**Background**

A rental firm hires out small electric carriers for gardens, nurseries and building sites. Its customers are untrained. They load carriers badly, drive them over kerbs and bring them back muddy. The firm wants a bare dual motor rubber crawler chassis on which it can mount its own decks, battery and controls.

**Goals**

- Carry 200 kg, even when all of it rests at the front of the deck.
- Climb 25 degrees fully loaded, for up to 15 minutes in an hour, and stand there with the power off.
- Travel at 2.5 to 3.5 km/h.
- Run on 48 V with 2.4 kW of motor output in all, and give 150 N m at each track's drive axle for ten seconds.
- Press on turf with no more than 20 kPa on average, loaded.
- Clear 110 mm between the tracks.
- Let one person change a track in the yard with hand tools.

**Constraints**

- 500 a year, at a factory cost of about €1,100 without controls or battery.
- At most 1,150 mm long, 1,000 mm wide for site gates, and 400 mm high under the decks. At most 130 kg.
- It uses the rubber track that the firm already stocks: 150 mm wide, 60 mm pitch, 38 links.
- The firm's controllers, one a motor, are three-phase. Each gives 30 A, or 54 A for ten seconds, and reads three 5 V Hall signals. They take M6 lugs and a six-way plug.
- Decks are clamped to flat, undrilled seats between the tracks.
- Rain, mud and a garden hose.
- The maker is a welding and machining shop that buys its castings locally. It cannot cut or grind gears.

The designer's answer:

## What the hill and the hirer ask

I size for the limits: 130 kg plus 200 kg is 330 kg, or 3,237 N.

- **Climb, each track:** 1,619 N × sin 25° = 684 N. A tenth of the normal load for rolling adds 147 N, which makes 831 N.
- **Turn on the spot:** 0.7 × 3,237 N × 0.6 m / 4 = 340 N m. Over a 0.75 m gauge that is 453 N a track, or about 615 N with rolling. The climb governs.
- **Kerb:** all the weight on one roller a side, 1.6 kN each.
- **Sprocket:** the 150 N m peak pulls 1,750 N. I allow 3 kN for preload and jammed stones.
- **Deck:** 1,962 N at the middle of one cross tube.

## Fitting the drives between the tracks

| Choice | Options | Result at the brief's limits |
|---|---|---|
| Track shape | Low oval, axle 108 mm up | Gearbox mountings clear the floor by only 16 mm |
| | **Raised ends, axle 220 mm up** | 128 mm clear |
| Reducer | In-line planetary | Efficient, but rolls back, so the brake alone holds the slope |
| | **Worm, 30:1** | Holds at rest by friction, with a brake still to be added; bought as a matched pair |
| Motor direction | Upright | About 490 mm high |
| | Backward | About 1,195 mm long |
| | **Forward, above the output** | 352 mm high, 1,035 mm long |
| Sprocket | 11 teeth | 3.8 km/h; the climb needs 87 N m, above the rating |
| | **9 teeth** | 3.1 km/h; 71 N m |
| Tensioner | Grease cylinder and recoil spring | Absorbs stones, but costs more |
| | **M16 screw and fork** | Cheap, set with a spanner |

Four bottom rollers a side, 200 mm apart, put 600 mm of track on the ground. One top roller carries the return run.

## From 4 N m to a climbing track

The controllers settle the motor type: brushless, with Hall sensors. Each motor gives 1,200 W, which is 4 N m at 2,850 rpm, with a 7.2 N m peak. At 30:1 and an expected 70 % efficiency, that is 84 N m at 95 rpm and 151 N m at the peak.

The worm's lead angle is 6.5 degrees. Static friction of 0.15 on 20-degree flanks means a friction angle of 9.1 degrees, so the worm holds at rest, unless vibration brings the friction below 0.107. The same friction cuts the peak from rest to about 88 N m, still above the climb's 71 N m. Oil heat limits the rated load to an estimated 20 minutes in an hour.

At 150 N m the wheel pushes the worm endways with 150 / 0.04875 = 3.1 kN. A 6304 bearing takes this: it may carry half its static 7.8 kN endways. The wheel's sleeve runs in two 6009.

The sprocket overhangs its flanged bearing by 61 mm, and the gearbox's middle lies 83 mm inboard of that bearing. With 3 kN on the sprocket, the bearing sees 3 × 144 / 83 = 5.2 kN, against a static rating of about 7.8 kN for a 205 insert. The 25 mm shaft bends at 3,000 × 61 = 183 N m, or 119 MPa. The inboard end bolt's 27 kN adds 55 MPa of tension. With torsion the shaft reaches about 194 MPa, so I use quenched and tempered 42CrMo4. The bending reverses at each turn, so the collar's step, drawn sharp, still needs a 0.5 mm radius and a fatigue sum.

## A frame that takes the whole load on one tube

The cross tubes are 60 × 40 × 3 mm and 660 mm long. The tracks bear 750 mm apart, so the worst load gives 1,962 × 750 / 4 = 368 N m, or 55 MPa. Doubled for shock, that is still well below S235's yield of 235 MPa.

Each track frame is an 80 × 40 mm beam between two 5 mm side plates. Open slots in the plates take complete rollers. The gearbox shelf is welded to the rear cross tube and to the inner side plate. It is 10 mm thick, because it carries both the drive's reaction and the shaft's push on the gearbox.

## Keeping the track on and the mud out

The rollers are spools that straddle the guide horns, with 3 mm of clearance. The idler runs between the horns. Both use two sealed 6204 bearings on one kind of fixed axle. Even at twice the kerb's load, each bearing sees 1.6 kN, against a static rating of 6.55 kN, and the axle's 16 mm necks bend at 65 MPa, far below C45's yield. A disc on each axle spacer closes the hub to a 0.5 mm gap, with grease behind it.

The motor's shaft passes through the rear shield to its fan. A plain hole there would leave a 1 mm gap for the hose, so a greased 15 × 21 × 3 mm lip seal closes it, with its lip toward the fan. Sealant closes the joints between the motor's body, its shields and the gearbox.

In reverse, the track's pull passes round the idler and pushes the fork back with up to 1,750 × 1.47 = 2.6 kN. The screw backs the fork against that, and the axle's two clamped nuts help. The idler moves 60 mm back for fitting a track and 15 mm forward for wear.

The sprocket's teeth stay as cast. Its gullets are 6 mm longer than the cores need, which absorbs casting scatter and saves machining.

## How 500 a year are made

| Pieces | Material | Process and what it asks |
|---|---|---|
| Beams, cross tubes | S235 | Sawn box section, square ends; a slot for the idler cut in each beam |
| Side plates | S355 | Laser cut flat, welded in a jig |
| Shelves, lips, forks, bulkheads, caps | S235 | Laser cut flat, welded |
| Rollers, idlers | Cast iron | Sand cast on a core; treads and bores turned |
| Sprockets | Ductile iron | Sand cast with teeth; bored and broached |
| Drive shafts | 42CrMo4 | Turned, keyways milled |
| Axles, pins, spacers, end washers, sleeves, motor shafts | C45 | Turned; keyways cut in sleeves and motor shafts |
| Gearbox castings, motor shields | A356 | Gravity die cast with draft; seats machined |
| Motor bodies | 6063-T6 | Finned extrusion, sawn and bored |
| Fans | PA6-GF30 | Injection moulded |
| Fan covers | ASA | Injection moulded |
| Hall boards | FR4 | Etched and populated |

Tracks, worm sets, stator and rotor sets, flanged bearings, other bearings, seals and fasteners are bought, as the brakes will be.

## Leads that end at the firm's controllers

Three 6 mm² phase leads and one five-core Hall cable leave each motor on its inboard side, away from the track. They pass through a rubber boot and hang in a tied hank. The phases end in M6 lugs, and the Hall cable in a six-way plug.

## Building it, and changing a track

1. Weld each side, then join the sides with the cross tubes. Add the shelves and paint.
2. Slide in the forks and idlers, and fit the rollers.
3. Build the gearboxes and motors, and bolt each pair together, with sealant on all the motors' joint faces.
4. Fit flanged bearings, shafts, drives and sprockets. The end bolts set each gearbox along its shaft, and slotted feet let it settle.
5. Tighten the feet, then the flanged bearings' screws, which a driver reaches through windows in the sprocket.
6. Draw the idler back, hook the track on the sprocket and push it over the wheels. Tension it to 10 to 15 mm of sag.

To change a track, slacken two axle nuts and the lock nut, then run the screw back and push the idler after it.

## Against the brief

The model that follows still lacks the brakes. They, the decks' end boards and height marks, the firm's answers, the costing and the open sums and tests hold up its release.

- **Payload, 200 kg:** met for strength if its centre stays between the cross tubes; 55 MPa in the loaded tube. Missed for tipping, since no sum shows it yet: the front tube is only 33 mm behind the front rollers, the rear tube is 48 mm beyond the rear ones, and a 25-degree slope shifts the weight downhill by 0.47 of its height. End boards and a height mark on the decks must confine the load, as far as a tipping sum for the climb and for a sudden stop on the descent asks, which costs deck length.
- **Climb, 25 degrees:** 71 N m against an expected 84 rated and 88 from rest; to be tested, as are the 15 minutes of heat.
- **Standing without power:** missed. The worm holds by friction but may creep under vibration; to be tested. Each motor needs a spring-applied brake of 4 N m inside its seals, twice the slope's 684 × 0.086 / 30 = 2 N m, which costs money, motor length and a 48 V feed from the firm's stop circuit. The brake's seat on the shaft, its leads and its coil's heat in a closed motor have to be worked out.
- **Speed:** met, 95 rpm × 0.54 m = 3.1 km/h, within 2.5 to 3.5.
- **48 V, 2.4 kW:** met, 2 × 1,200 W.
- **150 N m:** 151 N m while moving, at an expected 70 % efficiency; to be tested. Missed from rest, at about 88 N m. Does the firm need all 150 to start? Then a right-angle planetary reducer must replace the worm, with a new layout; two in-line drives would not fit between the tracks.
- **Ground pressure:** 3,237 N / 0.18 m² = 18 kPa at the mass limit, against 20. That leaves 37 kg for the firm's deck, battery and controls, with which the climb takes 79 N m. I must ask their weight; any more has to come off the chassis.
- **Clearance:** met, 128 mm against 110, under the gearbox foot screws.
- **Size:** met, 1,035 × 900 × 352 mm, or 1,050 mm long with the idler right forward, within 1,150 × 1,000 × 400 mm.
- **Mass:** estimated at 120 kg without the brakes; to be weighed.
- **Stocked track, controllers:** met for 150 × 60 mm and 38 links, and for 30 A, Hall signals, lugs and plug. The track's cores and horns have to be measured before sprockets and rollers are cast.
- **Deck seats:** met, flat and undrilled. On the rear one, the motors leave only the middle 330 mm open from above.
- **Track change by one person:** to be tested.
- **Rain, mud and hose:** to be tested. Wheels and gearboxes are sealed, and so are the motors, with sealant in their joints and a lip seal behind the fan.
- **Cost:** not costed. The screw tensioner and the as-cast teeth serve it; the brakes do not.

These weak spots stay open:

- The worm does not lock while running, so the firm's stop circuit must disconnect each motor, short its three leads and cut the brakes' current. The firm has yet to confirm this.
- Without a recoil spring, a jammed stone loads the shaft and frame. If tests show more than my 3 kN, the tensioner needs that spring.
- The track has 6 mm of backlash on reversing. If it jerks too hard, the gullets must be shortened and machined.
- The fan cover stands only 2.7 mm inside the line of the track's edge, so packed mud may rub there. If it does, the drives must move inboard.

design.py (build123d, millimetres) builds the pieces and their assembly, and ends with product, the parts list, where each made piece names the folder of its shop programs. Its other words: bodies: what moves as one, the first standing still; joins: how the copies of a body hold; joints: a tree, each at 0 in the pose drawn; stops: copies that meet at the end of a range; couples: gears, screws, belts and cables; followers: pushed along until they touch; rolls: how it runs on the floor; cables: drawn only; order: each copy with the way it comes from, and how far; show: about six seconds of the product at work; along: threaded on before the wire is fixed; carries: the load of its use; yearly: how many are made in a year; spec: the ratings, loads, sizes and flows of such a product; drives: what moves each axis; tools: tool points with their payload. Part 1 of 3:

FILE: design.py
"""Dual motor rubber crawler chassis. x to the right, y forward, z up; the origin is on the floor under the sprockets' axis."""
import functools
import math

from build123d import *


UP = (Align.CENTER, Align.CENTER, Align.MIN)
SIDES = {"left": -1, "right": 1}
DRAFT = 1.5  # degrees, on castings
SLIP = 0.03  # taken off a shaft or spigot that is pushed in by hand
K6 = 0.012  # added to a shaft under a bearing's inner ring
M7 = 0.015  # taken off a seat round a bearing's outer ring
RIM_GRIP, STATOR_GRIP = 0.06, 0.09  # of the rings that are put on hot
FLOAT = 0.5  # each side of a bearing that follows its shaft
LEAD_IN, RELIEF = 0.5, 3.15  # the chamfer at a seat's mouth; the groove behind a thread
EDGE_BREAK = 0.3  # on the side plates' cut edges
CLEAR = {3: 3.2, 4: 4.5, 5: 5.5, 6: 6.6, 8: 9, 10: 11}  # holes for screws

# ---- Layout. Heights named _Z are measured from the sprockets' axis.
AXIS_HEIGHT = 220
TRACK_X, GEARBOX_X = 375, 231
ROLLER_Z = -139
ROLLER_YS = [175 + 200 * k for k in range(4)]
CARRIER_Y = 380  # the top roller
CROSS_TUBE_YS = (127, 742)
TAKE_UP = (-60, 15)  # the idler's travel; right back, the track's horns pass over idler, rollers and side plate
SCREW_TRAVEL = (-87, TAKE_UP[1])  # run right back, the tension screw leaves the fork and meets the top roller

# ---- Rubber track 150 x 60 x 38. Depths are measured outward from the cord line.
TRACK_W, PITCH, LINKS = 150, 60, 38
TRACK_INSIDE, TRACK_OUTSIDE, LUG_TOP = -9, 9, 22
LUG_PHASE = 10  # first right-hand lug ahead of the sprocket's top
LUG_PLAN = [(11.5, -4), (31, -4), (80, 18), (80, 46), (38, 26), (38, 38), (11.5, 38)]
LUG_SLOPE = 14
LUG_RIBS = range(22, 65, 7)
CROWN_X, CROWN_DROP = 40, 5  # from here the lugs fall away toward the edge
POCKET_W, POCKET_L, POCKET_ROOF, POCKET_SKIN = 24, 30, 4.5, 2
POCKET_AT = LUG_PHASE + 17
SEAM_X, SEAM_W, SEAM_H = -11, 1, 0.5  # where the mould parts
CORE_R, CORE_SPAN, CORE_BARE, HORN_TIP = 11, 124, -2, -28

# ---- Running gear
TEETH, TOOTH_W = 9, 20
PITCH_R = TEETH * PITCH / (2 * math.pi)
TIP_R, TIP_ROUND = 87, 3  # 3.4 under the pockets' roof, which dips 2.4 between two cores
GULLET_PLAY = 0.1 * PITCH  # along the pitch line, as cast teeth need it
SPROCKET_HUB_D, SPROCKET_HUB_L, SPROCKET_BORE = 56, 44, 30
WINDOW_D, WINDOWS = 24, 8  # a driver reaches the flanged bearing's screws through these
ROLLER_R, ROLLER_HALF, ROLLER_WAIST_R, ROLLER_RIM_R = 50, 38, 28, 43
GROOVE_HALF, GROOVE_FLARE = 24.5, 2.3  # 3 clear of the horns all round
IDLER_R, IDLER_RIM, IDLER_WEB, IDLER_HUB_R = 74.9, 9, 8, 31
HUB_HALF, HUB_SHOULDER, HUB_CLEAR_R = 32, 12, 19
WHEEL_BEARING = (20, 47, 14)  # 6204
HUB_GROOVE = (49.5, 1.85)  # DIN 472, 47
AXLE_THREAD, AXLE_THREAD_FROM, AXLE_END = 16, 41, 64
AXLE_FIT, WHEEL_FLOAT = 0.015, 0.3  # g6 under the inner rings, which stand still, and their end play on each side
SPACER_D, SHIELD_DISC_D, SHIELD_DISC = 28, 46, (29, 31.5)
PIN_D, PIN_THREAD, PIN_END = 16, 12, 61
CARRIER_Z = round(PITCH_R) + TRACK_INSIDE - ROLLER_R

# ---- Frame
PLATE, THICK_PLATE, THRUST_PLATE = 5, 10, 15
TUBE_H, TUBE_WALL, TUBE_R = 40, 3, 6
BEAM_W, CROSS_TUBE_W = 80, 60
BEAM_TOP = -43
BEAM_Z = BEAM_TOP - TUBE_H / 2
BEAM_FROM, BEAM_TO = CROSS_TUBE_YS[0] - CROSS_TUBE_W / 2, 790  # the beam spans both cross tubes, which butt against the inner side plate
IDLER_SLOT_W, IDLER_SLOT_Y = 28, 690  # in the beam's top
CAP_TOP = -5
PLATE_X = TRACK_X - BEAM_W / 2 - PLATE  # the inner side plates' inboard face
CHEEK_Z, BULKHEAD_Y, BULKHEAD_TOP, GUIDE_PIN_Y = 36, 550, 24, 710
NOSE_Y, NOSE_Z, NOSE_L = 845, 20, 45  # tapered, so that the horns pass it
PIN_SLOT_Y = 574
LOBE_HALF, LOBE_DROP, SLOT_PLAY = 30, 24, 1
FORK_W, FORK_H, FORK_Y, FORK_TO = 78, 48, 681, 832
TENSION_D, TENSION_L, LOCK_NUT_H = 16, 180, 14.8
BRACKET_W, LIP_TOP, LIP_BOTTOM = 110, -39, -83
WING_YS = (-15, 25)  # where the shelf widens to meet the side plate
FOOT_SLOT, FOOT_WASHER = 12, (8.4, 16, 1.6)  # the slots let the gearbox find its place along the shaft

# ---- Flanged bearing unit UCF205
UNIT_A = 95  # side of the flange
UNIT_W = 68  # hub diameter at the flange
UNIT_E = 70  # bolt spacing
UNIT_HOLE = 12  # bolt hole
UNIT_G = 14  # flange thickness
UNIT_HUB = 27  # height of the housing
UNIT_I = 16  # height of the bearing's middle
UNIT_BORE = 25  # shaft diameter
UNIT_SEAT = 52  # ball seat of the insert
UNIT_B = 34.1  # inner ring's length
UNIT_SHORT = 14.3  # inner ring from the middle to its short end
UNIT_BO = 17  # insert's outer ring width
UNIT_RIM = 33.7  # inner ring's outside
UNIT_GRUB = 6  # two grub screws, 120 degrees apart
UNIT_KEY = 3  # hexagon key for them
UNIT_END = 5  # grub screws from the long end
UNIT_RING = (UNIT_I - UNIT_SHORT, UNIT_I - UNIT_SHORT + UNIT_B)  # the inner ring's ends, from the flange's back

# ---- Worm gearbox, size 063, 30:1. Its origin is the middle of the output sleeve.
CENTRES, RATIO, MODULE, BACKLASH, FLANK_ANGLE = 63, 30, 3.25, 0.2, 20
BOX_X, BOX_Y, BOX_BOTTOM, BOX_TOP = 51.5, 72, -72, 102
BOX_WALL, WEB_X = 8, 31
FOOT_X, FOOT_Y, FOOT_HOLE, REAR_HOLE_ZS = 42.5, 50, 8.5, (-50, 80)
FOOT_T, FOOT_PAD = 16, 8  # the feet that are bolted down are thick and tapped, with this much metal round the thread's axis
DRUM_R, CHAMBER_R, TUNNEL_R = 60, 55, 22
WHEEL_ROOM_X = -15  # the chamber is milled this far
COVER_X, COVER_T, COVER_SCREW_R = 39, 6, 61.5
FACE_X, FACE_SPIGOT_D, FACE_HOLE_R = 47.5, 80, 47.5  # the side faces of size 063: spigot 80, M8 on 95
COVER_TAP, NECK_TAP, FACE_TAP, COVER_FACE_TAP = 11.5, 12, 11, 8  # depths of thread
FIN_PITCH, FIN_GAP = 8.2, 5.5
PLUG_Y, PLUG_SEAT, VENT_D = 34, 97, 2.5
RIM_RIB_X, PIP_AT, DIMPLE = 17, (20, -6), 25  # ribs and bosses on the top, dimples in the rear face
OUTPUT_BEARING, OUTPUT_SEAL, OUTPUT_SHOULDER = (45, 75, 16), (45, 65, 10), 22  # 6009
INPUT_BEARING, INPUT_SEAL, INPUT_SHOULDER = (35, 62, 14), (35, 52, 8), 50  # 6007
THRUST_BEARING, THRUST_SHOULDER = (20, 52, 15), -45  # 6304
THRUST_END = THRUST_SHOULDER - THRUST_BEARING[2]
THRUST_GROOVE = (55, 2.15)  # DIN 472, 52
SLEEVE_HALF, SLEEVE_BORE, WHEEL_SEAT_D, WHEEL_W = 56, 25, 56, 26
WHEEL_GROOVE, WHEEL_SEAT_END, WHEEL_KEY_L = (53, 2.15), 20, 25  # DIN 471, 56
WORM_HALF, WORM_NECK_R, WORM_COLLAR_R, WORM_ENDS = 24, 10.25, 10.75, (-64, 92)
WORM_SHIM = (20.1, 28, 2)  # DIN 988
WORM_LEAD, WHEEL_R = math.pi * MODULE, RATIO * MODULE / 2
WORM_R = CENTRES - WHEEL_R  # which gives a lead angle of 6.5 degrees
WHEEL_TOP_R, THROAT_R = 53, WORM_R - MODULE  # the throat is an arc about the worm's axis
INPUT_BORE, INPUT_DEPTH, INPUT_KEYWAY = 19, 42, 36  # IEC 80 shaft end
NECK_SCREW, BELL_FLOOR = 28, 82
FLANGE_Y, FLANGE_SIDE, FLANGE_R, FLANGE_STUD = 90, 120, 64, 48

# ---- Brushless motor. Stations along its axis are the gearbox's y.
MOTOR_Y, BODY_FROM, BODY_TO, MOTOR_END = 98, 112, 228, 268
MOTOR_SPIGOT = 95  # IEC 90 B14 spigot
BODY_R, FIN_R, FINS, BODY_BORE, TIE_R = 58, 65, 48, 103, 59
TIE_HOLE = 5.8  # ISO 273 coarse for M5, since these holes are extruded and the seats are bored afterwards
PAD_X, LEAD_Y, LEAD_HOLE = 61, 214, 16
STATOR_D, STATOR_FROM, STATOR_TO, ROTOR_D, ROTOR_BORE, AIR_GAP = 106, 134, 189, 62, 24, 0.7
STATOR_Y = (STATOR_FROM + STATOR_TO) / 2
STATOR_SCREW, STATOR_SCREW_L, DOG_D, DOG_L = 5, 10, 3.5, 2.5
SLOTS, POLES, TOOTH, END_TURN = 12, 8, 8, 12
FRONT_BEARING_Y, REAR_BEARING, REAR_BEARING_Y, WAVE_H = 103, (15, 35, 11), 223, 1.7  # 6204 and 6202
REAR_SEAL = (15, 21, 3)  # behind the fan, with its lip toward it, to keep water out
SHIELD_SPIGOT, EAR_Y, LUG_Y, LUG_R, COVER_SCREW_Y = 4, 234, 238, 64, 233
MAGNET_Y, MAGNET, MAGNET_FLAT = 203, (20, 52, 5), 8.5
BOARD_Y, BOARD_D, BOARD_HOLE, BOARD_T = 212.6, 76, 37, 1.6  # the hole passes over the rear bearing
BOARD_SCREW_R, BOARD_SCREW_ANGLES = 33.5, (55, 180, 305)  # uneven, so that the board goes on one way only
BOARD_NOTCH_AT, BOARD_NOTCH_R = 45, 14  # for the phase leads
HALL_R, BOARD_WIRES_X, SHIELD_TAP = 22, 33, 8
FAN_Y, FAN_HUB_L, FAN_R, FAN_BORE, FAN_FLAT, BLADES = 243, 14, 54, 12, 5, 9
COWL_R, COWL_WALL = 66.3, 2
SHAFT_ENDS = (56, 261)

# ---- Drive shaft. Stations are distances from the chassis' middle.
SHAFT_FROM, SHAFT_TO = GEARBOX_X - SLEEVE_HALF + 1, TRACK_X + SPROCKET_HUB_L / 2 - 1
COLLAR_D, COLLAR_FROM, COLLAR_TO = 35, PLATE_X - UNIT_RING[0], TRACK_X - SPROCKET_HUB_L / 2
SHAFT_SPACER = (SLEEVE_BORE + 0.2, 34, PLATE_X - UNIT_RING[1] - GEARBOX_X - SLEEVE_HALF)
END_WASHER_D, END_WASHER_T = 35, 10
END_WASHER_RIM = (3, 6)  # thick at its edge and at its root, where it spans the sprocket's bore
KEY_8, KEY_6 = (8, 7, 4, 3.3), (6, 6, 3.5, 2.8)  # DIN 6885: width, height, depth in the shaft, depth in the hub
SLEEVE_KEY_L, SLEEVE_KEY_X, HUB_KEY_L, MOTOR_KEY_L, MOTOR_KEY_Y = 50, GEARBOX_X + 20, 32, 28, 75


# ======== Shared shapes
def section(points):
    """Half the section of a round piece, as (radius, z)."""
    with BuildSketch(Plane.XZ) as half:
        Polygon(*points, align=None)
    return half.sketch


def mirrored(points):
    """A half outline from the middle outward, completed on the other side of z = 0."""
    return [(r, -z) for r, z in reversed(points)] + list(points)


def mouth(r, z, way):
    """The lead-in of a bore that runs this way from z."""
    return [(r + LEAD_IN, z), (r, z + way * LEAD_IN)]


def around(radius, count, start=0):
    return [(radius * math.cos(math.radians(start + 360 * k / count)), radius * math.sin(math.radians(start + 360 * k / count))) for k in range(count)]


def corners(x, y):
    return [(x, y), (-x, y), (-x, -y), (x, -y)]


def lean(height, degrees=DRAFT):
    return abs(height) * math.tan(math.radians(degrees))


def boss(radius, foot, top, degrees=DRAFT, stock=0):
    """A drafted boss along z, with this radius at its top."""
    return Solid.make_cone(radius + lean(top - foot, degrees), radius - lean(stock, degrees), abs(top - foot) + stock, Plane((0, 0, foot), z_dir=(0, 0, top - foot)))


def inside_corners(part, where=lambda middle: True):
    """The edges along which two faces meet in a sharp hollow."""
    beside, solid = {}, part.solid()
    for face in part.faces():
        for edge in face.edges():
            if where(edge @ 0.5):
                beside.setdefault(edge, []).append(face.normal_at(edge @ 0.5))
    return [edge for edge, (a, *b) in beside.items() if b and a.get_angle(b[0]) > 40 and solid.is_inside(edge @ 0.5 + (a - b[0]).normalized() * 0.1)]


def cast_pocket(face, width, height, corner, depth):
    """A drafted pocket under a plane, with a rounded floor."""
    with BuildPart() as pocket:
        with BuildSketch(face):
            RectangleRounded(width, height, corner)
        extrude(amount=-depth, taper=DRAFT)
        fillet(pocket.faces().sort_by(Axis(face.origin, face.z_dir))[0].edges(), 1.4)
    return pocket.part


def drilled(d, top, bottom):
    """A blind hole along z with the drill's point."""
    way = math.copysign(1, bottom - top)
    return Solid.revolve(section([(0, top), (d / 2, top), (d / 2, bottom), (0, bottom + way * 0.3 * d)]).face(), 360, Axis.Z)


def tapped(d, pitch, top, bottom):
    """A blind thread at its major diameter, with the tap drill's run-on."""
    way, core = math.copysign(1, bottom - top), (d - pitch) / 2
    end = bottom + way * 2 * pitch
    return Solid.revolve(section([(0, top), (d / 2, top), (d / 2, bottom), (core, bottom), (core, end), (0, end + way * 0.6 * core)]).face(), 360, Axis.Z)


def shaft_keyway(key, length, shaft_d, z):
    """A closed keyway on the +x side of a shaft."""
    with BuildPart() as way:
        with BuildSketch(Plane((shaft_d / 2 - key[2], 0, z), x_dir=(0, 0, 1), z_dir=(1, 0, 0))):
            SlotOverall(length, key[0])
        extrude(amount=key[1])
    return way.part


def hub_keyway(key, bore, start, end):
    return Solid.make_box(bore / 2 + key[3], key[0], end - start, Plane((0, -key[0] / 2, start)))


# ======== The track's path
def track_runs(idler_y):
    """Straights and arcs of the cord line from the sprocket's top forward: (length, start, heading, radius or None)."""
    bend = ROLLER_R - TRACK_INSIDE
    wheels = [(0, 0, PITCH_R), (idler_y, 0, PITCH_R), (ROLLER_YS[-1], ROLLER_Z, bend), (ROLLER_YS[0], ROLLER_Z, bend)]
    pairs = list(zip(wheels, wheels[1:] + wheels[:1]))
    headings = [math.atan2(b[1] - a[1], b[0] - a[0]) + math.asin((b[2] - a[2]) / math.dist(a[:2], b[:2])) for a, b in pairs]
    runs = []
    for (a, b), heading, then in zip(pairs, headings, headings[1:] + headings[:1]):
        leave, meet = [(w[0] - w[2] * math.sin(heading), w[1] + w[2] * math.cos(heading)) for w in (a, b)]
        runs += [(math.dist(leave, meet), leave, heading, None), (b[2] * ((heading - then) % math.tau), meet, heading, b[2])]
    return runs


def tight_idler():
    """Where the idler stands when the track is tight."""
    y = ROLLER_YS[-1] + 50
    for _ in range(20):
        y += (LINKS * PITCH - sum(run[0] for run in track_runs(y))) / 2
    return y


IDLER_Y = tight_idler()
RUNS = track_runs(IDLER_Y)
TOOTH_ANGLE = 90 + math.degrees((PITCH - POCKET_AT + GULLET_PLAY / 2) / PITCH_R)  # the teeth lie against the cores, with their play on one side
WORM_ANGLE = RATIO * (TOOTH_ANGLE - 90) % 360


def on_track(s):
    """The plane at s along the cord line: x across, y along, z outward."""
    s %= LINKS * PITCH
    for length, (y, z), heading, radius in RUNS:
        if s <= length + 1e-6:
            break
        s -= length
    if radius:
        now = heading - s / radius
        y, z, heading = y + radius * (math.sin(heading) - math.sin(now)), z - radius * (math.cos(heading) - math.cos(now)), now
    else:
        y, z = y + s * math.cos(heading), z + s * math.sin(heading)
    return Plane((0, y, z), x_dir=(1, 0, 0), z_dir=(0, -math.sin(heading), math.cos(heading)))


def endless(points):
    """A section, as (x, depth), carried round the whole loop."""
    s, edges = 0, []
    for length, _, _, radius in RUNS:
        a, b, c = [on_track(s + length * f).origin for f in (0, 0.5, 1)]
        edges.append(Edge.make_three_point_arc(a, b, c) if radius else Edge.make_line(a, c))
        s += length
    with BuildPart() as loop:
        with BuildSketch(Plane.XZ):
            Polygon(*[(x, PITCH_R + depth) for x, depth in points], align=None)
        sweep(path=Wire(edges))
    return loop.part


# ======== Track, bought
@functools.cache
def make_track_cores():
    """One forged core a pitch, with two guide horns, on two belts of steel cord"""
    half, gap = CORE_SPAN / 2, POCKET_W / 2
    with BuildPart() as core:
        with BuildSketch(Plane.YZ):
            Circle(CORE_R)
            with Locations((0, POCKET_ROOF + 0.5)):
                Rectangle(3 * CORE_R, CORE_R, align=(Align.CENTER, Align.MIN), mode=Mode.SUBTRACT)
        extrude(amount=gap + 1, both=True)
        with BuildSketch(Plane.XZ):
            Polygon((gap + 0.5, 0), (half, 0), (half, -2.5), (26, -7), (gap + 0.5, -7), align=None)
        wing = extrude(amount=8, both=True)
        for depth, width, length in ((-6, 11.5, 20), (HORN_TIP, 6, 12)):
            with BuildSketch(Plane.XY.offset(depth)):
                with Locations((gap + 6.3, 0)):
                    Rectangle(width, length)
        horn = loft(ruled=True)
        mirror([wing, horn], about=Plane.YZ)
    with BuildPart() as cores:
        add([on_track(POCKET_AT + PITCH * (k + 0.5)).location * core.part for k in range(LINKS)]
            + [endless([(s * 17, -0.9), (s * (half - 3), -0.9), (s * (half - 3), 0.9), (s * 17, 0.9)]) for s in (-1, 1)])
    return cores.part


def make_track_rubber():
    edge, gap = TRACK_W / 2, POCKET_W / 2
    marks = sorted([(x + dx, groove) for x in LUG_RIBS for dx, groove in ((-0.9, 0), (0, 0.6), (0.9, 0))] + [(CROWN_X, 0), (edge - 5, 0)])
    crown = [(x, LUG_TOP - groove - CROWN_DROP * max(x - CROWN_X, 0) / (edge - 5 - CROWN_X)) for x, groove in marks]
    half = [*crown, (edge, TRACK_OUTSIDE - 3), (edge, -1), (46, TRACK_INSIDE), (gap, TRACK_INSIDE), (gap, POCKET_ROOF)]
    with BuildPart() as lug:
        with BuildSketch(Plane.XY.offset(POCKET_ROOF - 1)):
            Polygon(*LUG_PLAN, align=None)
        extrude(amount=LUG_TOP - POCKET_ROOF + 2, taper=LUG_SLOPE)
    with BuildPart() as bed:  # it embeds the outer half of a core, and parts one sprocket pocket from the next
        with BuildSketch(Plane.YZ):
            wide = (PITCH - POCKET_L) / 2
            Polygon((-CORE_R, CORE_BARE), (CORE_R, CORE_BARE), (wide, POCKET_ROOF + 1), (-wide, POCKET_ROOF + 1), align=None)
        extrude(amount=gap + 1, both=True)
    middle = POCKET_AT - LUG_PHASE
    right = Pos(0, -middle, 0) * lug.part
    left = right.mirror(Plane.YZ)
    pockets = [on_track(POCKET_AT + PITCH * k).location for k in range(LINKS)]
    with BuildPart() as rubber:
        add(endless([(-edge - 8, -12), (edge + 8, -12), (edge + 8, TRACK_OUTSIDE), (-edge - 8, TRACK_OUTSIDE)]))
        add(endless([(SEAM_X - SEAM_W / 2, TRACK_OUTSIDE), (SEAM_X, TRACK_OUTSIDE - 1), (SEAM_X + SEAM_W / 2, TRACK_OUTSIDE), (SEAM_X, TRACK_OUTSIDE + SEAM_H)]))
        add([place * right for place in pockets] + [on_track(POCKET_AT + PITCH * (k + 0.5)).location * left for k in range(LINKS)])
        add(endless(half + [(-x, depth) for x, depth in reversed(half)]), mode=Mode.INTERSECT)
        add([on_track(POCKET_AT + PITCH * (k + 0.5)).location * bed.part for k in range(LINKS)])
        with Locations(*[place * Pos(0, 0, POCKET_ROOF + POCKET_SKIN) for place in pockets]):
            Box(POCKET_W - 4, POCKET_L, 6, align=UP, mode=Mode.SUBTRACT)  # a thin skin closes each sprocket pocket
        add(make_track_cores(), mode=Mode.SUBTRACT)
    return rubber.part


# ======== Frame
def box_tube(width, length):
    with BuildPart() as tube:
        with BuildSketch():
            RectangleRounded(width, TUBE_H, TUBE_R)
            RectangleRounded(width - 2 * TUBE_WALL, TUBE_H - 2 * TUBE_WALL, TUBE_R - TUBE_WALL, mode=Mode.SUBTRACT)
        extrude(amount=length / 2, both=True)
    return tube.part


def make_side_beam():
    """The idler dips into a slot in its top."""
    half = (BEAM_TO - BEAM_FROM) / 2
    with BuildPart() as beam:
        add(box_tube(BEAM_W, 2 * half))
        with BuildSketch(Plane((0, 0, half), x_dir=(0, 0, 1), z_dir=(0, 1, 0))):
            SlotOverall(2 * (BEAM_TO - IDLER_SLOT_Y), IDLER_SLOT_W)
        extrude(amount=TUBE_H, mode=Mode.SUBTRACT)
    return beam.part


def make_beam_cap():
    """It shuts the beam's rear end, and rises as a gusset to the inner side plate, on +x"""
    half, bottom = BEAM_W / 2, BEAM_TOP - TUBE_H
    with BuildPart() as cap:
        with BuildSketch():
            Polygon((-half, bottom), (half, bottom), (half, CAP_TOP), (half - PLATE, CAP_TOP), (-half, BEAM_TOP), align=None)
        extrude(amount=PLATE)
    return cap.part


def make_cross_tube():
    return box_tube(CROSS_TUBE_W, 2 * PLATE_X)


def side_plate(inner):
    """Lobes for the rollers below, an ear for the top roller, and a slotted cheek for the idler; the inner plate also carries the sprocket's bearing."""
    under, foot, tail, seat = BEAM_TOP - TUBE_H - 5, ROLLER_Z - LOBE_DROP, BEAM_FROM - 15, UNIT_A / 2 + 3
    lower = [p for y in ROLLER_YS for p in ((y - LOBE_HALF - 22, under), (y - LOBE_HALF, foot), (y + LOBE_HALF, foot), (y + LOBE_HALF + 22, under))]
    upper = [(NOSE_Y, -NOSE_Z), (NOSE_Y, NOSE_Z), (NOSE_Y - NOSE_L, CHEEK_Z), (BULKHEAD_Y, CHEEK_Z), (BULKHEAD_Y, BEAM_TOP),
             (CARRIER_Y + 40, BEAM_TOP), (CARRIER_Y + 26, CARRIER_Z + 18), (CARRIER_Y - 26, CARRIER_Z + 18), (CARRIER_Y - 40, BEAM_TOP)]
    rear = [(BEAM_FROM + 60, BEAM_TOP), (seat, seat), (-seat, seat), (-seat, -seat), (WING_YS[1] - 5, under)] if inner else [(tail, BEAM_TOP), (tail, under)]
    pin_slot_to = GUIDE_PIN_Y + TAKE_UP[1] + PIN_D / 2
    with BuildPart() as plate:
        with BuildSketch() as flat:
            Polygon(*lower[:-1], *upper, *rear, align=None)
            fillet(flat.vertices(), 10)
            with Locations(*[(y, ROLLER_Z - 30) for y in ROLLER_YS], (CARRIER_Y, CARRIER_Z + 30)):
                SlotOverall(60 + AXLE_THREAD, AXLE_THREAD + SLOT_PLAY, rotation=90, mode=Mode.SUBTRACT)  # the axles drop in, and seat on the slots' ends
            with Locations((IDLER_Y + TAKE_UP[0] - AXLE_THREAD / 2, 0)):
                SlotOverall(2 * (NOSE_Y - GUIDE_PIN_Y), AXLE_THREAD + SLOT_PLAY, align=(Align.MIN, Align.CENTER), mode=Mode.SUBTRACT)  # its end stops the idler going back
            with Locations(((PIN_SLOT_Y + pin_slot_to) / 2, 0)):
                SlotOverall(pin_slot_to - PIN_SLOT_Y, PIN_D + SLOT_PLAY, mode=Mode.SUBTRACT)  # it guides the fork, stops it going forward, and lets dirt out
            if inner:
                Circle(21, mode=Mode.SUBTRACT)
                with GridLocations(UNIT_E, UNIT_E, 2, 2):
                    Circle(CLEAR[10] / 2, mode=Mode.SUBTRACT)
                with Locations(*[(y, BEAM_Z) for y in CROSS_TUBE_YS]):
                    Circle(3, mode=Mode.SUBTRACT)
        extrude(amount=PLATE)
    return plate.part


def make_inner_side_plate():
    return side_plate(True)


def make_outer_side_plate():
    return side_plate(False)


def make_bulkhead():
    """The tension screw's thread is in it. Head and lock nut lie behind the cheeks, where a spanner swings from outboard"""
    with BuildPart() as bulkhead:
        with BuildSketch():
            with Locations((0, BEAM_TOP)):
                Rectangle(BEAM_W, BULKHEAD_TOP - BEAM_TOP, align=(Align.CENTER, Align.MIN))
        extrude(amount=THRUST_PLATE)
        Hole(TENSION_D / 2)  # M16
    return bulkhead.part


def make_gearbox_shelf():
    """The origin is under the sprockets' axis. Its wing, on +x, ties gearbox, cross tube and side plate into one corner."""
    half, wing = BRACKET_W / 2, PLATE_X - GEARBOX_X
    with BuildPart() as shelf:
        with BuildSketch():
            Polygon((-half, -BOX_Y), (half, -BOX_Y), (half, WING_YS[0]), (wing, WING_YS[1]), (wing, BEAM_FROM), (-half, BEAM_FROM), align=None)
            with Locations((-FOOT_X, FOOT_Y), (FOOT_X, FOOT_Y)):
                SlotOverall(FOOT_SLOT, CLEAR[8], mode=Mode.SUBTRACT)
        extrude(amount=THICK_PLATE)
    return shelf.part


def make_gearbox_lip():
    """It stands behind the gearbox; the origin is level with the sprockets' axis."""
    with BuildPart() as lip:
        with BuildSketch():
            with Locations((0, (LIP_TOP + LIP_BOTTOM) / 2)):
                RectangleRounded(BRACKET_W, LIP_TOP - LIP_BOTTOM, 3)
            with Locations(*[(s * FOOT_X, REAR_HOLE_ZS[0]) for s in (-1, 1)]):
                SlotOverall(FOOT_SLOT, CLEAR[8], mode=Mode.SUBTRACT)
        extrude(amount=THICK_PLATE)
    return lip.part


# ======== Tensioner
def make_fork_back():
    """The tension screw's tip pushes on it."""
    with BuildPart() as back:
        Box(FORK_W - 2 * PLATE, FORK_H, THRUST_PLATE, align=UP)
    return back.part


def make_fork_leg():
    """The origin is on the guide pin; the open end pushes a spacer on the idler's axle."""
    with BuildPart() as leg:
        with BuildSketch() as flat:
            with Locations((FORK_Y - GUIDE_PIN_Y - 5, 0)):
                RectangleRounded(FORK_TO - FORK_Y + 5, FORK_H, 3, align=(Align.MIN, Align.CENTER))
            Circle((PIN_D + SLOT_PLAY) / 2, mode=Mode.SUBTRACT)
            with Locations((IDLER_Y - GUIDE_PIN_Y + 20, 0)):
                SlotOverall(40 + SPACER_D, SPACER_D + SLOT_PLAY, mode=Mode.SUBTRACT)
        extrude(amount=PLATE)
    return leg.part


def threaded_end(r, shoulder, d, pitch, end):
    """From a shoulder of radius r: a relief, the thread and its chamfer."""
    root = d / 2 - 0.7 * pitch
    return [(r, shoulder - 0.5), (r - 0.5, shoulder), (root, shoulder), (root, shoulder + RELIEF), (d / 2, shoulder + RELIEF), (d / 2, end - 1.5), (d / 2 - 1.5, end), (0, end)]


OVER_PLATES = BEAM_W / 2 + PLATE + SLOT_PLAY / 2  # a shoulder here takes the nut, and leaves the side plates free
AXLE_R, AXLE_SHOULDER = (WHEEL_BEARING[0] - AXLE_FIT) / 2, HUB_SHOULDER + WHEEL_BEARING[2] + WHEEL_FLOAT
ROLLER_AXLE = [(AXLE_R, AXLE_SHOULDER - 0.3), (AXLE_R - 0.3, AXLE_SHOULDER), (AXLE_THREAD / 2, AXLE_SHOULDER), (AXLE_THREAD / 2, AXLE_END - 1.5), (AXLE_THREAD / 2 - 1.5, AXLE_END), (0, AXLE_END)]
GUIDE_PIN = threaded_end(PIN_D / 2, OVER_PLATES, PIN_THREAD, 1.75, PIN_END)


def turned(points):
    with BuildPart() as piece:
        revolve(section(points), Axis.Z)
    return piece.part


def make_roller_axle():
    """For rollers and idlers alike. Its nuts, at 50 N m, clamp side plates and spacers to its shoulders, and leave the bearings free."""
    return turned(mirrored(ROLLER_AXLE))


def make_guide_pin():
    return turned(mirrored(GUIDE_PIN))


# ======== Wheels
HUB_GROOVE_Z = HUB_SHOULDER + WHEEL_BEARING[2]
SEAT_R = (WHEEL_BEARING[1] - M7) / 2
HUB_BORE = [(HUB_CLEAR_R, HUB_SHOULDER), (SEAT_R, HUB_SHOULDER), (SEAT_R, HUB_GROOVE_Z), (HUB_GROOVE[0] / 2, HUB_GROOVE_Z),
            (HUB_GROOVE[0] / 2, HUB_GROOVE_Z + HUB_GROOVE[1]), (SEAT_R, HUB_GROOVE_Z + HUB_GROOVE[1]), *mouth(SEAT_R, HUB_HALF, -1)[::-1]]
ROLLER_DISH = [(ROLLER_RIM_R - 2, HUB_HALF), (ROLLER_RIM_R, ROLLER_HALF)]
ROLLER_TREAD = [(ROLLER_R - 1, ROLLER_HALF), (ROLLER_R, ROLLER_HALF - 1), (ROLLER_R, GROOVE_HALF + GROOVE_FLARE + 1),
                (ROLLER_R - 1, GROOVE_HALF + GROOVE_FLARE), (ROLLER_WAIST_R + 3, GROOVE_HALF), (ROLLER_WAIST_R, GROOVE_HALF)]
IDLER_FACE = [(IDLER_HUB_R - 1, HUB_HALF), (IDLER_HUB_R + 1, IDLER_WEB / 2 + 3), (IDLER_HUB_R + 4, IDLER_WEB / 2), (IDLER_R - IDLER_RIM - 6.5, IDLER_WEB / 2),
              (IDLER_R - IDLER_RIM, TOOTH_W / 2), (IDLER_R - 1.5, TOOTH_W / 2), (IDLER_R, TOOTH_W / 2 - 1.5)]
AXLE_SPACER = [((AXLE_THREAD + 0.2) / 2, AXLE_SHOULDER), (SPACER_D / 2, AXLE_SHOULDER), (SPACER_D / 2, SHIELD_DISC[0]), (SHIELD_DISC_D / 2, SHIELD_DISC[0]),
               (SHIELD_DISC_D / 2, SHIELD_DISC[1]), (SPACER_D / 2, SHIELD_DISC[1]), (SPACER_D / 2, BEAM_W / 2), *mouth((AXLE_THREAD + 0.2) / 2, BEAM_W / 2, -1)]


def make_axle_spacer():
    """Between the axle's shoulder and the side plate. Its disc shuts the hub to a gap of 0.5, and the room behind it is packed with grease."""
    return turned(AXLE_SPACER)


def both_faces(half):
    return half + [(r, -z) for r, z in reversed(half)]


def make_roller():
    """A spool that straddles the guide horns."""
    return turned(both_faces(HUB_BORE + ROLLER_DISH + ROLLER_TREAD))


def make_idler():
    """Its rim runs on the cores, between the horns."""
    return turned(both_faces(HUB_BORE + IDLER_FACE))


def sprocket_outline():
    """A tooth stands on +x; each gullet seats a core on its floor, with play between the flanks, and opens toward the tips."""
    seat, flank = CORE_R + 0.1, math.radians(22)
    touch = (PITCH_R - seat * math.sin(flank), seat * math.cos(flank) + GULLET_PLAY / 2)
    with BuildSketch() as outline:
        Circle(TIP_R)
        with PolarLocations(0, TEETH, 180 / TEETH):
            with Locations((PITCH_R, 0)):
                SlotCenterToCenter(GULLET_PLAY, 2 * seat, rotation=90, mode=Mode.SUBTRACT)
            Polygon((touch[0], -touch[1]), (touch[0] + 20, -touch[1] - 20 * math.tan(flank)), (touch[0] + 20, touch[1] + 20 * math.tan(flank)), touch, align=None, mode=Mode.SUBTRACT)
        fillet([v for v in outline.vertices() if math.hypot(v.X, v.Y) > TIP_R - 0.1], TIP_ROUND)
        with PolarLocations(UNIT_E / math.sqrt(2), WINDOWS, 180 / WINDOWS):
            Circle(WINDOW_D / 2, mode=Mode.SUBTRACT)
    return outline.sketch


def sprocket_casting(stock=0):
    with BuildPart() as casting:
        extrude(sprocket_outline(), amount=TOOTH_W / 2, both=True, taper=DRAFT)
        for way in (-1, 1):
            add(boss(SPROCKET_HUB_D / 2, 0, way * SPROCKET_HUB_L / 2, 3, stock))
        fillet([e for e in casting.edges().filter_by(GeomType.CIRCLE) if abs(abs(e.arc_center.Z) - TOOTH_W / 2) < 0.01 and SPROCKET_HUB_D / 2 < e.radius < SPROCKET_HUB_D], 4)
    return casting.part


def make_sprocket():
    with BuildPart() as sprocket:
        add(sprocket_casting())
        half, r = SPROCKET_HUB_L / 2, SPROCKET_BORE / 2
        revolve(section(mirrored([*mouth(r, half, -1)[::-1], (0, half)])), Axis.Z, mode=Mode.SUBTRACT)
        add(hub_keyway(KEY_8, SPROCKET_BORE, -half, half), mode=Mode.SUBTRACT)
    return sprocket.part


# ======== Drive shaft
SHAFT_R, SEAT_SHAFT_R = (SLEEVE_BORE - SLIP) / 2, (SPROCKET_BORE - SLIP) / 2
DRIVE_SHAFT = [(0, SHAFT_FROM), (SHAFT_R - 1, SHAFT_FROM), (SHAFT_R, SHAFT_FROM + 1), (SHAFT_R, COLLAR_FROM), (COLLAR_D / 2, COLLAR_FROM), (COLLAR_D / 2, COLLAR_TO),
               (SEAT_SHAFT_R, COLLAR_TO), (SEAT_SHAFT_R, SHAFT_TO - 1), (SEAT_SHAFT_R - 1, SHAFT_TO), (0, SHAFT_TO)]
SHAFT_TAP = 22


def make_drive_shaft():
    with BuildPart() as shaft:
        revolve(section(DRIVE_SHAFT), Axis.Z)
        add([tapped(10, 1.5, SHAFT_FROM, SHAFT_FROM + SHAFT_TAP), tapped(10, 1.5, SHAFT_TO, SHAFT_TO - SHAFT_TAP)], mode=Mode.SUBTRACT)
        add([shaft_keyway(KEY_8, SLEEVE_KEY_L, SLEEVE_BORE, SLEEVE_KEY_X), shaft_keyway(KEY_8, HUB_KEY_L, SPROCKET_BORE, TRACK_X)], mode=Mode.SUBTRACT)
    return shaft.part


END_WASHER = [(CLEAR[10] / 2, 0), (END_WASHER_D / 2, 0), (END_WASHER_D / 2, END_WASHER_RIM[0]), (12.5, END_WASHER_RIM[1]), (12.5, END_WASHER_T - 1), (11.5, END_WASHER_T), (CLEAR[10] / 2, END_WASHER_T)]


def make_end_washer():
    return turned(END_WASHER)


def make_shaft_spacer():
    """Between the gearbox's sleeve and the flanged bearing"""
    return ring(*SHAFT_SPACER)


# ======== Gearbox
OUTPUT_PLANE = Plane.YZ  # z along the output sleeve
WORM_PLANE = Plane((0, 0, CENTRES), x_dir=(1, 0, 0), z_dir=(0, 1, 0))  # z along the worm
FIN_XS = [FIN_PITCH * (k - 2.5) for k in range(6)]
COVER_SCREWS, FACE_HOLES = around(COVER_SCREW_R, 8, 22.5), around(FACE_HOLE_R, 8)
BEARING_END, OUTPUT_SEAT_R = OUTPUT_SHOULDER + OUTPUT_BEARING[2], (OUTPUT_BEARING[1] - M7) / 2
FOOT_HOLES = corners(FOOT_X, FOOT_Y)
REAR_HOLES = [(s * FOOT_X, z) for s in (-1, 1) for z in REAR_HOLE_ZS]
FOOT_PADS = [(-BOX_Y + FOOT_T, REAR_HOLE_ZS[0] + FOOT_PAD, -1), (FOOT_Y - FOOT_PAD, BOX_BOTTOM + FOOT_T, 1)]  # the free corner of each, and the way to the frame
TAPPED_FEET = {"bottom": [p for p in FOOT_HOLES if p[1] > 0], "rear": [p for p in REAR_HOLES if p[1] < 0]}


def gearbox_block(stock=0):
    with BuildPart() as block:
        with BuildSketch(Plane.YZ) as side:
            with Locations((0, (BOX_TOP + BOX_BOTTOM) / 2)):
                Rectangle(2 * BOX_Y, BOX_TOP - BOX_BOTTOM)
                fillet(side.vertices().group_by(Axis.Y)[0], 6)
                fillet(side.vertices().group_by(Axis.Y)[-1], 2)
            if stock:
                with Locations((0, (BOX_TOP + BOX_BOTTOM) / 2 + 2)):
                    Rectangle(2 * (BOX_Y + stock), BOX_TOP - BOX_BOTTOM - 8)
                with Locations((0, BOX_BOTTOM), (0, BOX_TOP)):
                    Rectangle(2 * BOX_Y - 12, 2 * stock)
        extrude(amount=BOX_X, both=True)
    return block.part


def gearbox_casting(stock=0):
    """The outside of the housing: a ribbed frame round the wheel's drum and the worm's tunnel. Stock lies on the faces that are machined."""
    top, rear, front, bottom = Plane.XY.offset(BOX_TOP + 1), Plane.XZ.offset(BOX_Y + 1), Plane.XZ.offset(-BOX_Y - 1), Plane.XY.offset(BOX_BOTTOM - 1)
    with BuildPart() as casting:
        add(gearbox_block(stock))
        for way in (-1, 1):  # pockets in the sides
            side = Plane((way * BOX_X, 0, (BOX_TOP + BOX_BOTTOM) / 2), x_dir=(0, 1, 0), z_dir=(way, 0, 0))
            add(cast_pocket(side, 2 * (BOX_Y - BOX_WALL), BOX_TOP - BOX_BOTTOM - 2 * BOX_WALL, 4, BOX_X - WEB_X), mode=Mode.SUBTRACT)
        for face, way, z, high, deep in ((rear, 1, -7, 58, 25), (front, -1, -10, 52, 25)):  # cooling fins
            with BuildSketch(face):
                with Locations(*[(x, z) for x in FIN_XS]):
                    Rectangle(FIN_GAP, high)
            extrude(amount=deep, dir=(0, way, 0), taper=DRAFT, mode=Mode.SUBTRACT)
        with BuildSketch(bottom):
            with Locations(*[(x, 0) for x in FIN_XS]):
                Rectangle(FIN_GAP, 2 * (BOX_Y - BOX_WALL))
        extrude(amount=30, taper=DRAFT, mode=Mode.SUBTRACT)
        with Locations(OUTPUT_PLANE):
            Cylinder(DRUM_R, 2 * WEB_X)
        fillet(inside_corners(casting.part, lambda p: abs(p.X) < WEB_X - 5 and abs(p.Y) < BOX_Y - 1 and BOX_BOTTOM + 1 < p.Z < CENTRES / 2), 1.5)  # the fins' roots
        with BuildSketch(rear):  # shallow panels between the rear feet
            with Locations((-41, 15), (41, 15)):
                RectangleRounded(14, 106, 2)
        extrude(amount=-2.5, mode=Mode.SUBTRACT)
        with BuildSketch(top):  # the top is let down between its four feet
            Rectangle(2 * BOX_X, 66)
            Rectangle(66, 2 * BOX_Y)
            with Locations(*corners(FOOT_X, FOOT_Y + 13), *corners(FOOT_X, FOOT_Y - 11)):
                RectangleRounded(10, 5, 1)
        extrude(amount=-2.5, mode=Mode.SUBTRACT)
        add([cast_pocket(top.shift_origin((0, 1, BOX_TOP + 1)), 62, 126, 2, 4.5), cast_pocket(top.shift_origin((0, -4, BOX_TOP + 1)), 50, 108, 3, 17)], mode=Mode.SUBTRACT)
        add([cast_pocket(top.shift_origin((0, y, BOX_TOP + 1)), wide, 4, 1.6, 5) for y, wide in ((BOX_Y - 4, 2 * RIM_RIB_X - 6), (5 - BOX_Y, 58))], mode=Mode.SUBTRACT)  # strips in both rims
        with BuildSketch(Plane.XY.offset(BOX_TOP - 4)):  # two short ribs across the front rim
            with Locations(*[(x, BOX_Y - 10) for x in (-RIM_RIB_X, RIM_RIB_X)]):
                RectangleRounded(4, 19, 1)
        extrude(amount=3.5, taper=DRAFT)
        with Locations(PIP_AT, (-PIP_AT[0], PIP_AT[1])):  # the ejector pins' bosses
            add(boss(3.5, 84, 93))
        with Locations(WORM_PLANE), Locations(*corners(DIMPLE, DIMPLE)):  # four dimples round the end cap
            add(boss(2.5, -BOX_Y - 1, 2.5 - BOX_Y, 10), mode=Mode.SUBTRACT)
        with Locations(WORM_PLANE):
            add(turned([(0, -62), (32, -62), (32, -44), (28.5, -38), (28.5, 42), (35, 48), (35, 56), (0, 56)]))  # the worm's tunnel
        with BuildSketch(Plane.XY.offset(88)):
            with Locations(*[(x, -20) for x in (-FIN_PITCH, 0, FIN_PITCH)]):
                Rectangle(3.6, 80)
        extrude(amount=10, taper=DRAFT)
        with Locations((0, PLUG_Y, 0)):
            add(boss(10.5, 86, PLUG_SEAT, stock=stock))
        for way in (-1, 1):  # metal for the input flange's screws
            with BuildSketch(Plane.YZ.offset(way * WEB_X)):
                with Locations((57, CENTRES + 1)):
                    RectangleRounded(22, 72, 3)
            extrude(amount=5, dir=(way, 0, 0), taper=DRAFT)
            with BuildSketch(Plane.YZ.offset(way * WEB_X)):  # pads for the foot screws' threads
                for y, z, end in FOOT_PADS:
                    wall_y, wall_z = end * (BOX_Y - BOX_WALL / 2), BOX_BOTTOM + BOX_WALL / 2
                    with Locations(((y + wall_y) / 2, (z + wall_z) / 2)):
                        RectangleRounded(abs(y - wall_y), z - wall_z, 3)
            extrude(amount=BOX_X - WEB_X, dir=(way, 0, 0), taper=DRAFT)
        with Locations(OUTPUT_PLANE):
            add(boss(DRUM_R, WEB_X, COVER_X, stock=stock))
            with Locations(*COVER_SCREWS):
                add(boss(6, WEB_X, COVER_X, stock=stock))
            with Locations(*[(x, y) for x, y in around(COVER_SCREW_R + 5, 8, 22.5) if y < DRUM_R]):
                add(boss(5, WEB_X, COVER_X - 1.5))  # ties from these ears to the frame
            add(boss(44, -WEB_X, -FACE_X, stock=stock))
            with Locations(*FACE_HOLES):
                add(boss(7, -WEB_X, -FACE_X, stock=stock))
            with Locations((0, 0, -BOX_X)):
                Cylinder(FACE_SPIGOT_D / 2 + stock, BOX_X - FACE_X, align=UP)
    return casting.part


CHAMBER = [(CHAMBER_R - 1, WEB_X), (CHAMBER_R - 2.3, 2 - OUTPUT_SHOULDER), (CHAMBER_R - 4.3, -OUTPUT_SHOULDER)]  # as cast
INPUT_FLOOR = INPUT_SHOULDER - FLOAT
TUNNEL = [(TUNNEL_R, THRUST_SHOULDER + 1), (TUNNEL_R + 1.5, INPUT_SHOULDER - 6), (27, INPUT_SHOULDER - 2)]  # as cast


def make_gearbox_housing():
    seat, seal, thrust, inlet = OUTPUT_SEAT_R, OUTPUT_SEAL[1] / 2, THRUST_BEARING[1] / 2, INPUT_BEARING[1] / 2
    groove = [(thrust, THRUST_END - THRUST_GROOVE[1]), (THRUST_GROOVE[0] / 2, THRUST_END - THRUST_GROOVE[1]), (THRUST_GROOVE[0] / 2, THRUST_END), (thrust, THRUST_END)]
    with BuildPart() as housing:
        add(gearbox_casting())
        with Locations(OUTPUT_PLANE):
            add(turned([(0, COVER_X), *mouth(CHAMBER_R, COVER_X, -1), (CHAMBER_R, WEB_X), *CHAMBER, *mouth(seat, -OUTPUT_SHOULDER, -1), (seat, -BEARING_END), (seal, -BEARING_END),
                        *mouth(seal, -BOX_X, 1)[::-1], (0, -BOX_X)]), mode=Mode.SUBTRACT)
            with Locations((0, 0, WHEEL_ROOM_X)):
                Cylinder(CHAMBER_R, WEB_X - WHEEL_ROOM_X, align=UP, mode=Mode.SUBTRACT)
            with Locations(*COVER_SCREWS):
                add(tapped(6, 1, COVER_X, COVER_X - COVER_TAP), mode=Mode.SUBTRACT)
            with Locations(*FACE_HOLES):
                add(tapped(8, 1.25, -FACE_X, FACE_TAP - FACE_X), mode=Mode.SUBTRACT)
        with Locations(WORM_PLANE):
            add(turned([(0, -BOX_Y), *mouth(thrust, -BOX_Y, 1), *groove, (thrust, THRUST_SHOULDER), (TUNNEL_R, THRUST_SHOULDER), *TUNNEL, (TUNNEL[-1][0], INPUT_FLOOR), (inlet, INPUT_FLOOR),
                        *mouth(inlet, BOX_Y, -1)[::-1], (0, BOX_Y)]), mode=Mode.SUBTRACT)
            with Locations(*corners(NECK_SCREW, NECK_SCREW)):
                add(tapped(6, 1, BOX_Y, BOX_Y - NECK_TAP), mode=Mode.SUBTRACT)
        for face, holes, taps, way in ((Plane.XY.offset(BOX_TOP), FOOT_HOLES, [], (0, 0, -1)), (Plane.XY.offset(BOX_BOTTOM), FOOT_HOLES, TAPPED_FEET["bottom"], (0, 0, 1)),
                                       (Plane.XZ.offset(BOX_Y), REAR_HOLES, TAPPED_FEET["rear"], (0, 1, 0))):
            for spot in holes:
                with BuildSketch(face), Locations(spot):
                    Circle(4 if spot in taps else FOOT_HOLE / 2)  # M8, or clear for it
                extrude(amount=(FOOT_T if spot in taps else BOX_WALL) + 1.5, dir=way, mode=Mode.SUBTRACT)
        with Locations((0, PLUG_Y, CENTRES)):
            Cylinder(6, BOX_TOP - CENTRES, align=UP, mode=Mode.SUBTRACT)  # M12 x 1.5
    return housing.part


O_RING_GROOVE = (1.6, 2.65)  # depth and width for a 2 mm cord


def spigot(r, start, end):
    """A spigot from its tip at start to its root at end, with a lead-in and an O-ring's groove."""
    deep, wide = O_RING_GROOVE
    middle = (start + end) / 2
    return [(r - 0.5, start), (r, start + 1), (r, middle - wide / 2), (r - deep, middle - wide / 2), (r - deep, middle + wide / 2), (r, middle + wide / 2), (r, end)]


COVER_SPIGOT = spigot(CHAMBER_R - SLIP, WEB_X + 0.5, COVER_X)
COVER_BORE = [*mouth(OUTPUT_SEAL[1] / 2, BOX_X, -1), (OUTPUT_SEAL[1] / 2, BEARING_END), (OUTPUT_SEAT_R, BEARING_END), *mouth(OUTPUT_SEAT_R, OUTPUT_SHOULDER, 1)[::-1]]
COVER_HUB = [(43, OUTPUT_SHOULDER), (43.4, WEB_X - 1), (45, WEB_X + 0.5)]
EAR_SEAT_R = COVER_SCREW_R - 6.3  # outside this, the cover is faced for the screws' heads


def cover_outside(stock=0):
    """The side cover from its joint face outward."""
    with BuildPart() as cover:
        add(boss(DRUM_R, COVER_X - stock, COVER_X + COVER_T))
        with Locations(*COVER_SCREWS):
            add(boss(6, COVER_X - stock, COVER_X + COVER_T, stock=stock))
        add(boss(44, COVER_X, FACE_X, stock=stock))
        with Locations(*FACE_HOLES):
            add(boss(7, COVER_X, FACE_X, stock=stock))
        fillet(inside_corners(cover.part, lambda p: p.Z < COVER_X + COVER_T - 1 or math.hypot(p.X, p.Y) < EAR_SEAT_R), 1.5)
    return cover.part


def make_side_cover():
    with BuildPart() as cover:
        add(cover_outside())
        revolve(section([(0, OUTPUT_SHOULDER), *COVER_HUB, *COVER_SPIGOT, (FACE_SPIGOT_D / 2, COVER_X), (FACE_SPIGOT_D / 2, BOX_X), (0, BOX_X)]), Axis.Z)
        revolve(section([(0, BOX_X), *COVER_BORE, (0, OUTPUT_SHOULDER)]), Axis.Z, mode=Mode.SUBTRACT)
        with Locations((0, 0, COVER_X + COVER_T)):
            add(ring(2 * EAR_SEAT_R, 3 * DRUM_R, COVER_T), mode=Mode.SUBTRACT)
        with Locations(*COVER_SCREWS):
            Hole(CLEAR[6] / 2)
        with Locations(*FACE_HOLES):
            add(tapped(8, 1.25, FACE_X, FACE_X - COVER_FACE_TAP), mode=Mode.SUBTRACT)
    return cover.part


def flange_outline(foot, top):
    """The square, round-cheeked plate that motor and gearbox share."""
    with BuildPart() as plate:
        with BuildSketch(Plane.XY.offset(foot)):
            RectangleRounded(FLANGE_SIDE, FLANGE_SIDE, FLANGE_SIDE / 2 - FLANGE_STUD)
        extrude(amount=top - foot, taper=DRAFT)
        add(boss(FLANGE_R - lean(top - foot), foot, top))
    return plate.part


NECK_SPIGOT = spigot(INPUT_BEARING[1] / 2 - SLIP / 2, INPUT_SHOULDER + INPUT_BEARING[2] + FLOAT, BOX_Y)

BELL = [*mouth(MOTOR_SPIGOT / 2, MOTOR_Y, -1), (MOTOR_SPIGOT / 2, BELL_FLOOR + 4), (45.5, BELL_FLOOR), (INPUT_SEAL[1] / 2 + 0.5, BELL_FLOOR),
        (INPUT_SEAL[1] / 2, BELL_FLOOR - 1), (INPUT_SEAL[1] / 2, NECK_SPIGOT[0][1])]


def bell_rib(reach, back, foot):
    """A rib along x, right across the bell's back, drafted toward the gearbox."""
    with BuildPart() as rib:
        with BuildSketch(Plane.XY.offset(FLANGE_Y + 1)):
            Rectangle(2 * reach, 4)
        extrude(amount=foot - FLANGE_Y - 1, taper=DRAFT)
        with BuildSketch(Plane.XZ):
            Polygon((0, FLANGE_Y + 1), (reach, FLANGE_Y + 1), (reach, FLANGE_Y - 2), (back, foot), (0, foot), align=None)
            mirror(about=Plane.YZ)
        extrude(amount=3, both=True, mode=Mode.INTERSECT)
    return rib.part


def lever_notches():
    """To lever the motor off."""
    with BuildPart() as notches:
        with BuildSketch(Plane.XY.offset(MOTOR_Y - 2.5)):
            with GridLocations(22, 2 * FLANGE_R, 3, 2):
                Rectangle(14, 14)
        extrude(amount=6, taper=-3)
    return notches.part


def bell_outside(stock=0):
    with BuildPart() as bell:
        add(flange_outline(MOTOR_Y, FLANGE_Y))
        if stock:
            add(flange_outline(MOTOR_Y, MOTOR_Y + stock))
        revolve(section([(0, BOX_Y - stock), (42 - stock, BOX_Y - stock), (58, FLANGE_Y - 1), (58.1, FLANGE_Y), (0, FLANGE_Y)]), Axis.Z)
        with Locations(*corners(NECK_SCREW, NECK_SCREW)):
            add(boss(6.5, FLANGE_Y, BOX_Y, stock=stock))
        with Locations((0, -35), (0, 35)):
            add(bell_rib(FLANGE_SIDE / 2 - 1, 34, BOX_Y + 1))
        add(bell_rib(FLANGE_R - 3, 48, BOX_Y + 6), rotation=(0, 0, 90))
        add(lever_notches(), mode=Mode.SUBTRACT)
    return bell.part


def make_input_flange():
    with BuildPart() as flange:
        add(bell_outside())
        revolve(section([(0, NECK_SPIGOT[0][1]), *NECK_SPIGOT, (0, BOX_Y)]), Axis.Z)
        revolve(section([(0, MOTOR_Y), *BELL, (0, NECK_SPIGOT[0][1])]), Axis.Z, mode=Mode.SUBTRACT)
        with Locations(*corners(NECK_SCREW, NECK_SCREW)):
            Hole(CLEAR[6] / 2)
        with Locations(*corners(FLANGE_STUD, FLANGE_STUD)):
            Hole(CLEAR[8] / 2)
    return flange.part


JOURNAL_R, WHEEL_SEAT_R = (OUTPUT_BEARING[0] + K6) / 2, (WHEEL_SEAT_D + RIM_GRIP) / 2
WHEEL_FLANGE_R, CLIP_R, CLIP_END = WHEEL_SEAT_D / 2 + 3, WHEEL_GROOVE[0] / 2, WHEEL_W / 2 + WHEEL_GROOVE[1]
WHEEL_CLIP = [(WHEEL_SEAT_R, WHEEL_W / 2), (CLIP_R, WHEEL_W / 2), (CLIP_R, CLIP_END), (WHEEL_SEAT_R, CLIP_END)]
SLEEVE_END = [(26, OUTPUT_SHOULDER), (JOURNAL_R, OUTPUT_SHOULDER), (JOURNAL_R, SLEEVE_HALF - 2.5), (JOURNAL_R - 1, SLEEVE_HALF)]
SLEEVE = [*[(r, -z) for r, z in reversed(SLEEVE_END)], (26, -WHEEL_SEAT_END), (WHEEL_FLANGE_R, -WHEEL_SEAT_END), (WHEEL_FLANGE_R, -WHEEL_W / 2), (WHEEL_SEAT_R, -WHEEL_W / 2),
          *WHEEL_CLIP, (WHEEL_SEAT_R, WHEEL_SEAT_END - 1.5), (WHEEL_SEAT_R - 0.5, WHEEL_SEAT_END), (26, WHEEL_SEAT_END), *SLEEVE_END]


def make_output_sleeve():
    """The wheel's hub, with the output bore of size 063: 25 H8, key 8."""
    with BuildPart() as sleeve:
        revolve(section([*mouth(SLEEVE_BORE / 2, -SLEEVE_HALF, 1)[::-1], *SLEEVE, *mouth(SLEEVE_BORE / 2, SLEEVE_HALF, -1)]), Axis.Z)
        add([hub_keyway(KEY_8, SLEEVE_BORE, -SLEEVE_HALF, SLEEVE_HALF), shaft_keyway(KEY_8, WHEEL_KEY_L, WHEEL_SEAT_D, 0)], mode=Mode.SUBTRACT)
    return sleeve.part


# ======== Worm set of size 063, 30:1, bought as a matched pair
HOB_R = WORM_R + 1.2 * MODULE


def tooth_gap(across, radius, side):
    """Where the hob, rolling through the wheel's rim, leaves one flank of the gap on +x: at this radius, and so far across from the middle."""
    low, high, turns = CENTRES - radius, math.sqrt(HOB_R ** 2 - across ** 2), []
    for height in [low + (high - low) * (k / 60) ** 2 for k in range(61)]:  # from the worm's axis toward the wheel's
        flank = side * (WORM_LEAD / 4 + BACKLASH / 2 - lean(1, FLANK_ANGLE) * (math.hypot(across, height) - WORM_R)) - MODULE / 2 * math.atan(across / height)
        meet = math.acos(min((CENTRES - height) / radius, 1))
        turns += [side * (angle - (radius * math.sin(angle) - flank) / WHEEL_R) for angle in (meet, -meet)]
    return radius * math.cos(max(turns)), -side * radius * math.sin(max(turns))


def make_worm_wheel():
    """A throated bronze rim, which meets the worm along lines. It is shrunk on the sleeve, keyed and held by a circlip, since hot oil eases its grip."""
    half = WHEEL_W / 2
    with BuildPart() as gap:
        for across in [(half + 0.5) * k / 3 for k in range(-3, 4)]:
            root = CENTRES - math.sqrt(HOB_R ** 2 - across ** 2)
            radii = [root + (WHEEL_TOP_R + 0.5 - root) * share for share in (0, 0.1, 0.3, 0.6, 1)]
            flanks = [[tooth_gap(across, radius, side) for radius in radii] for side in (-1, 1)]
            with BuildSketch(Plane.XY.offset(across)):
                with BuildLine():
                    Spline(*flanks[0])
                    Line(flanks[0][-1], flanks[1][-1])
                    Spline(*reversed(flanks[1]))
                    Line(flanks[1][0], flanks[0][0])
                make_face()
        loft()
    with BuildPart() as wheel:
        with BuildSketch(Plane.XZ):
            Polygon(*both_faces([*mouth(WHEEL_SEAT_D / 2, half, -1)[::-1], (WHEEL_TOP_R - 1, half), (WHEEL_TOP_R, half - 1)]), align=None)
            with Locations((CENTRES, 0)):
                Circle(THROAT_R, mode=Mode.SUBTRACT)
        revolve(axis=Axis.Z)
        with PolarLocations(0, RATIO, 180 / RATIO):
            add(gap.part, mode=Mode.SUBTRACT)
        add(hub_keyway(KEY_8, WHEEL_SEAT_D, -WHEEL_W, WHEEL_W), mode=Mode.SUBTRACT)
    return wheel.part


WORM_TIP_R, WORM_ROOT_R, WORM_START = WORM_R + MODULE, WORM_R - 1.2 * MODULE, -3.25 * WORM_LEAD
WORM_GAP = WORM_LEAD / 2 - 2 * lean(WORM_R - WORM_ROOT_R, FLANK_ANGLE)  # the groove's width at its root
WORM_COLLAR = THRUST_SHOULDER + WORM_SHIM[2]  # it passes the wheel's throat, so a shim ring widens it for the bearing
THRUST_R, INPUT_R = (THRUST_BEARING[0] + K6) / 2, (INPUT_BEARING[0] + K6) / 2
WORM = [(9.5, WORM_ENDS[0]), (THRUST_R, WORM_ENDS[0] + 0.5), (THRUST_R, THRUST_END - 1.3), (9.5, THRUST_END - 1.3), (9.5, THRUST_END), (THRUST_R, THRUST_END), (THRUST_R, WORM_COLLAR),
        (WORM_COLLAR_R, WORM_COLLAR), (WORM_COLLAR_R, WORM_COLLAR + 4), (WORM_NECK_R, WORM_COLLAR + 5), (WORM_NECK_R, -WORM_HALF), (WORM_TIP_R, -WORM_HALF), (WORM_TIP_R, WORM_HALF), (WORM_NECK_R, WORM_HALF),
        (WORM_NECK_R, INPUT_SHOULDER - 14), (15, INPUT_SHOULDER - 9), (20, INPUT_SHOULDER - 9), (20, INPUT_SHOULDER), (INPUT_R, INPUT_SHOULDER), (INPUT_R, WORM_ENDS[1] - 3), (INPUT_R - 1.2, WORM_ENDS[1])]
WORM_BORE_END = WORM_ENDS[1] - INPUT_DEPTH
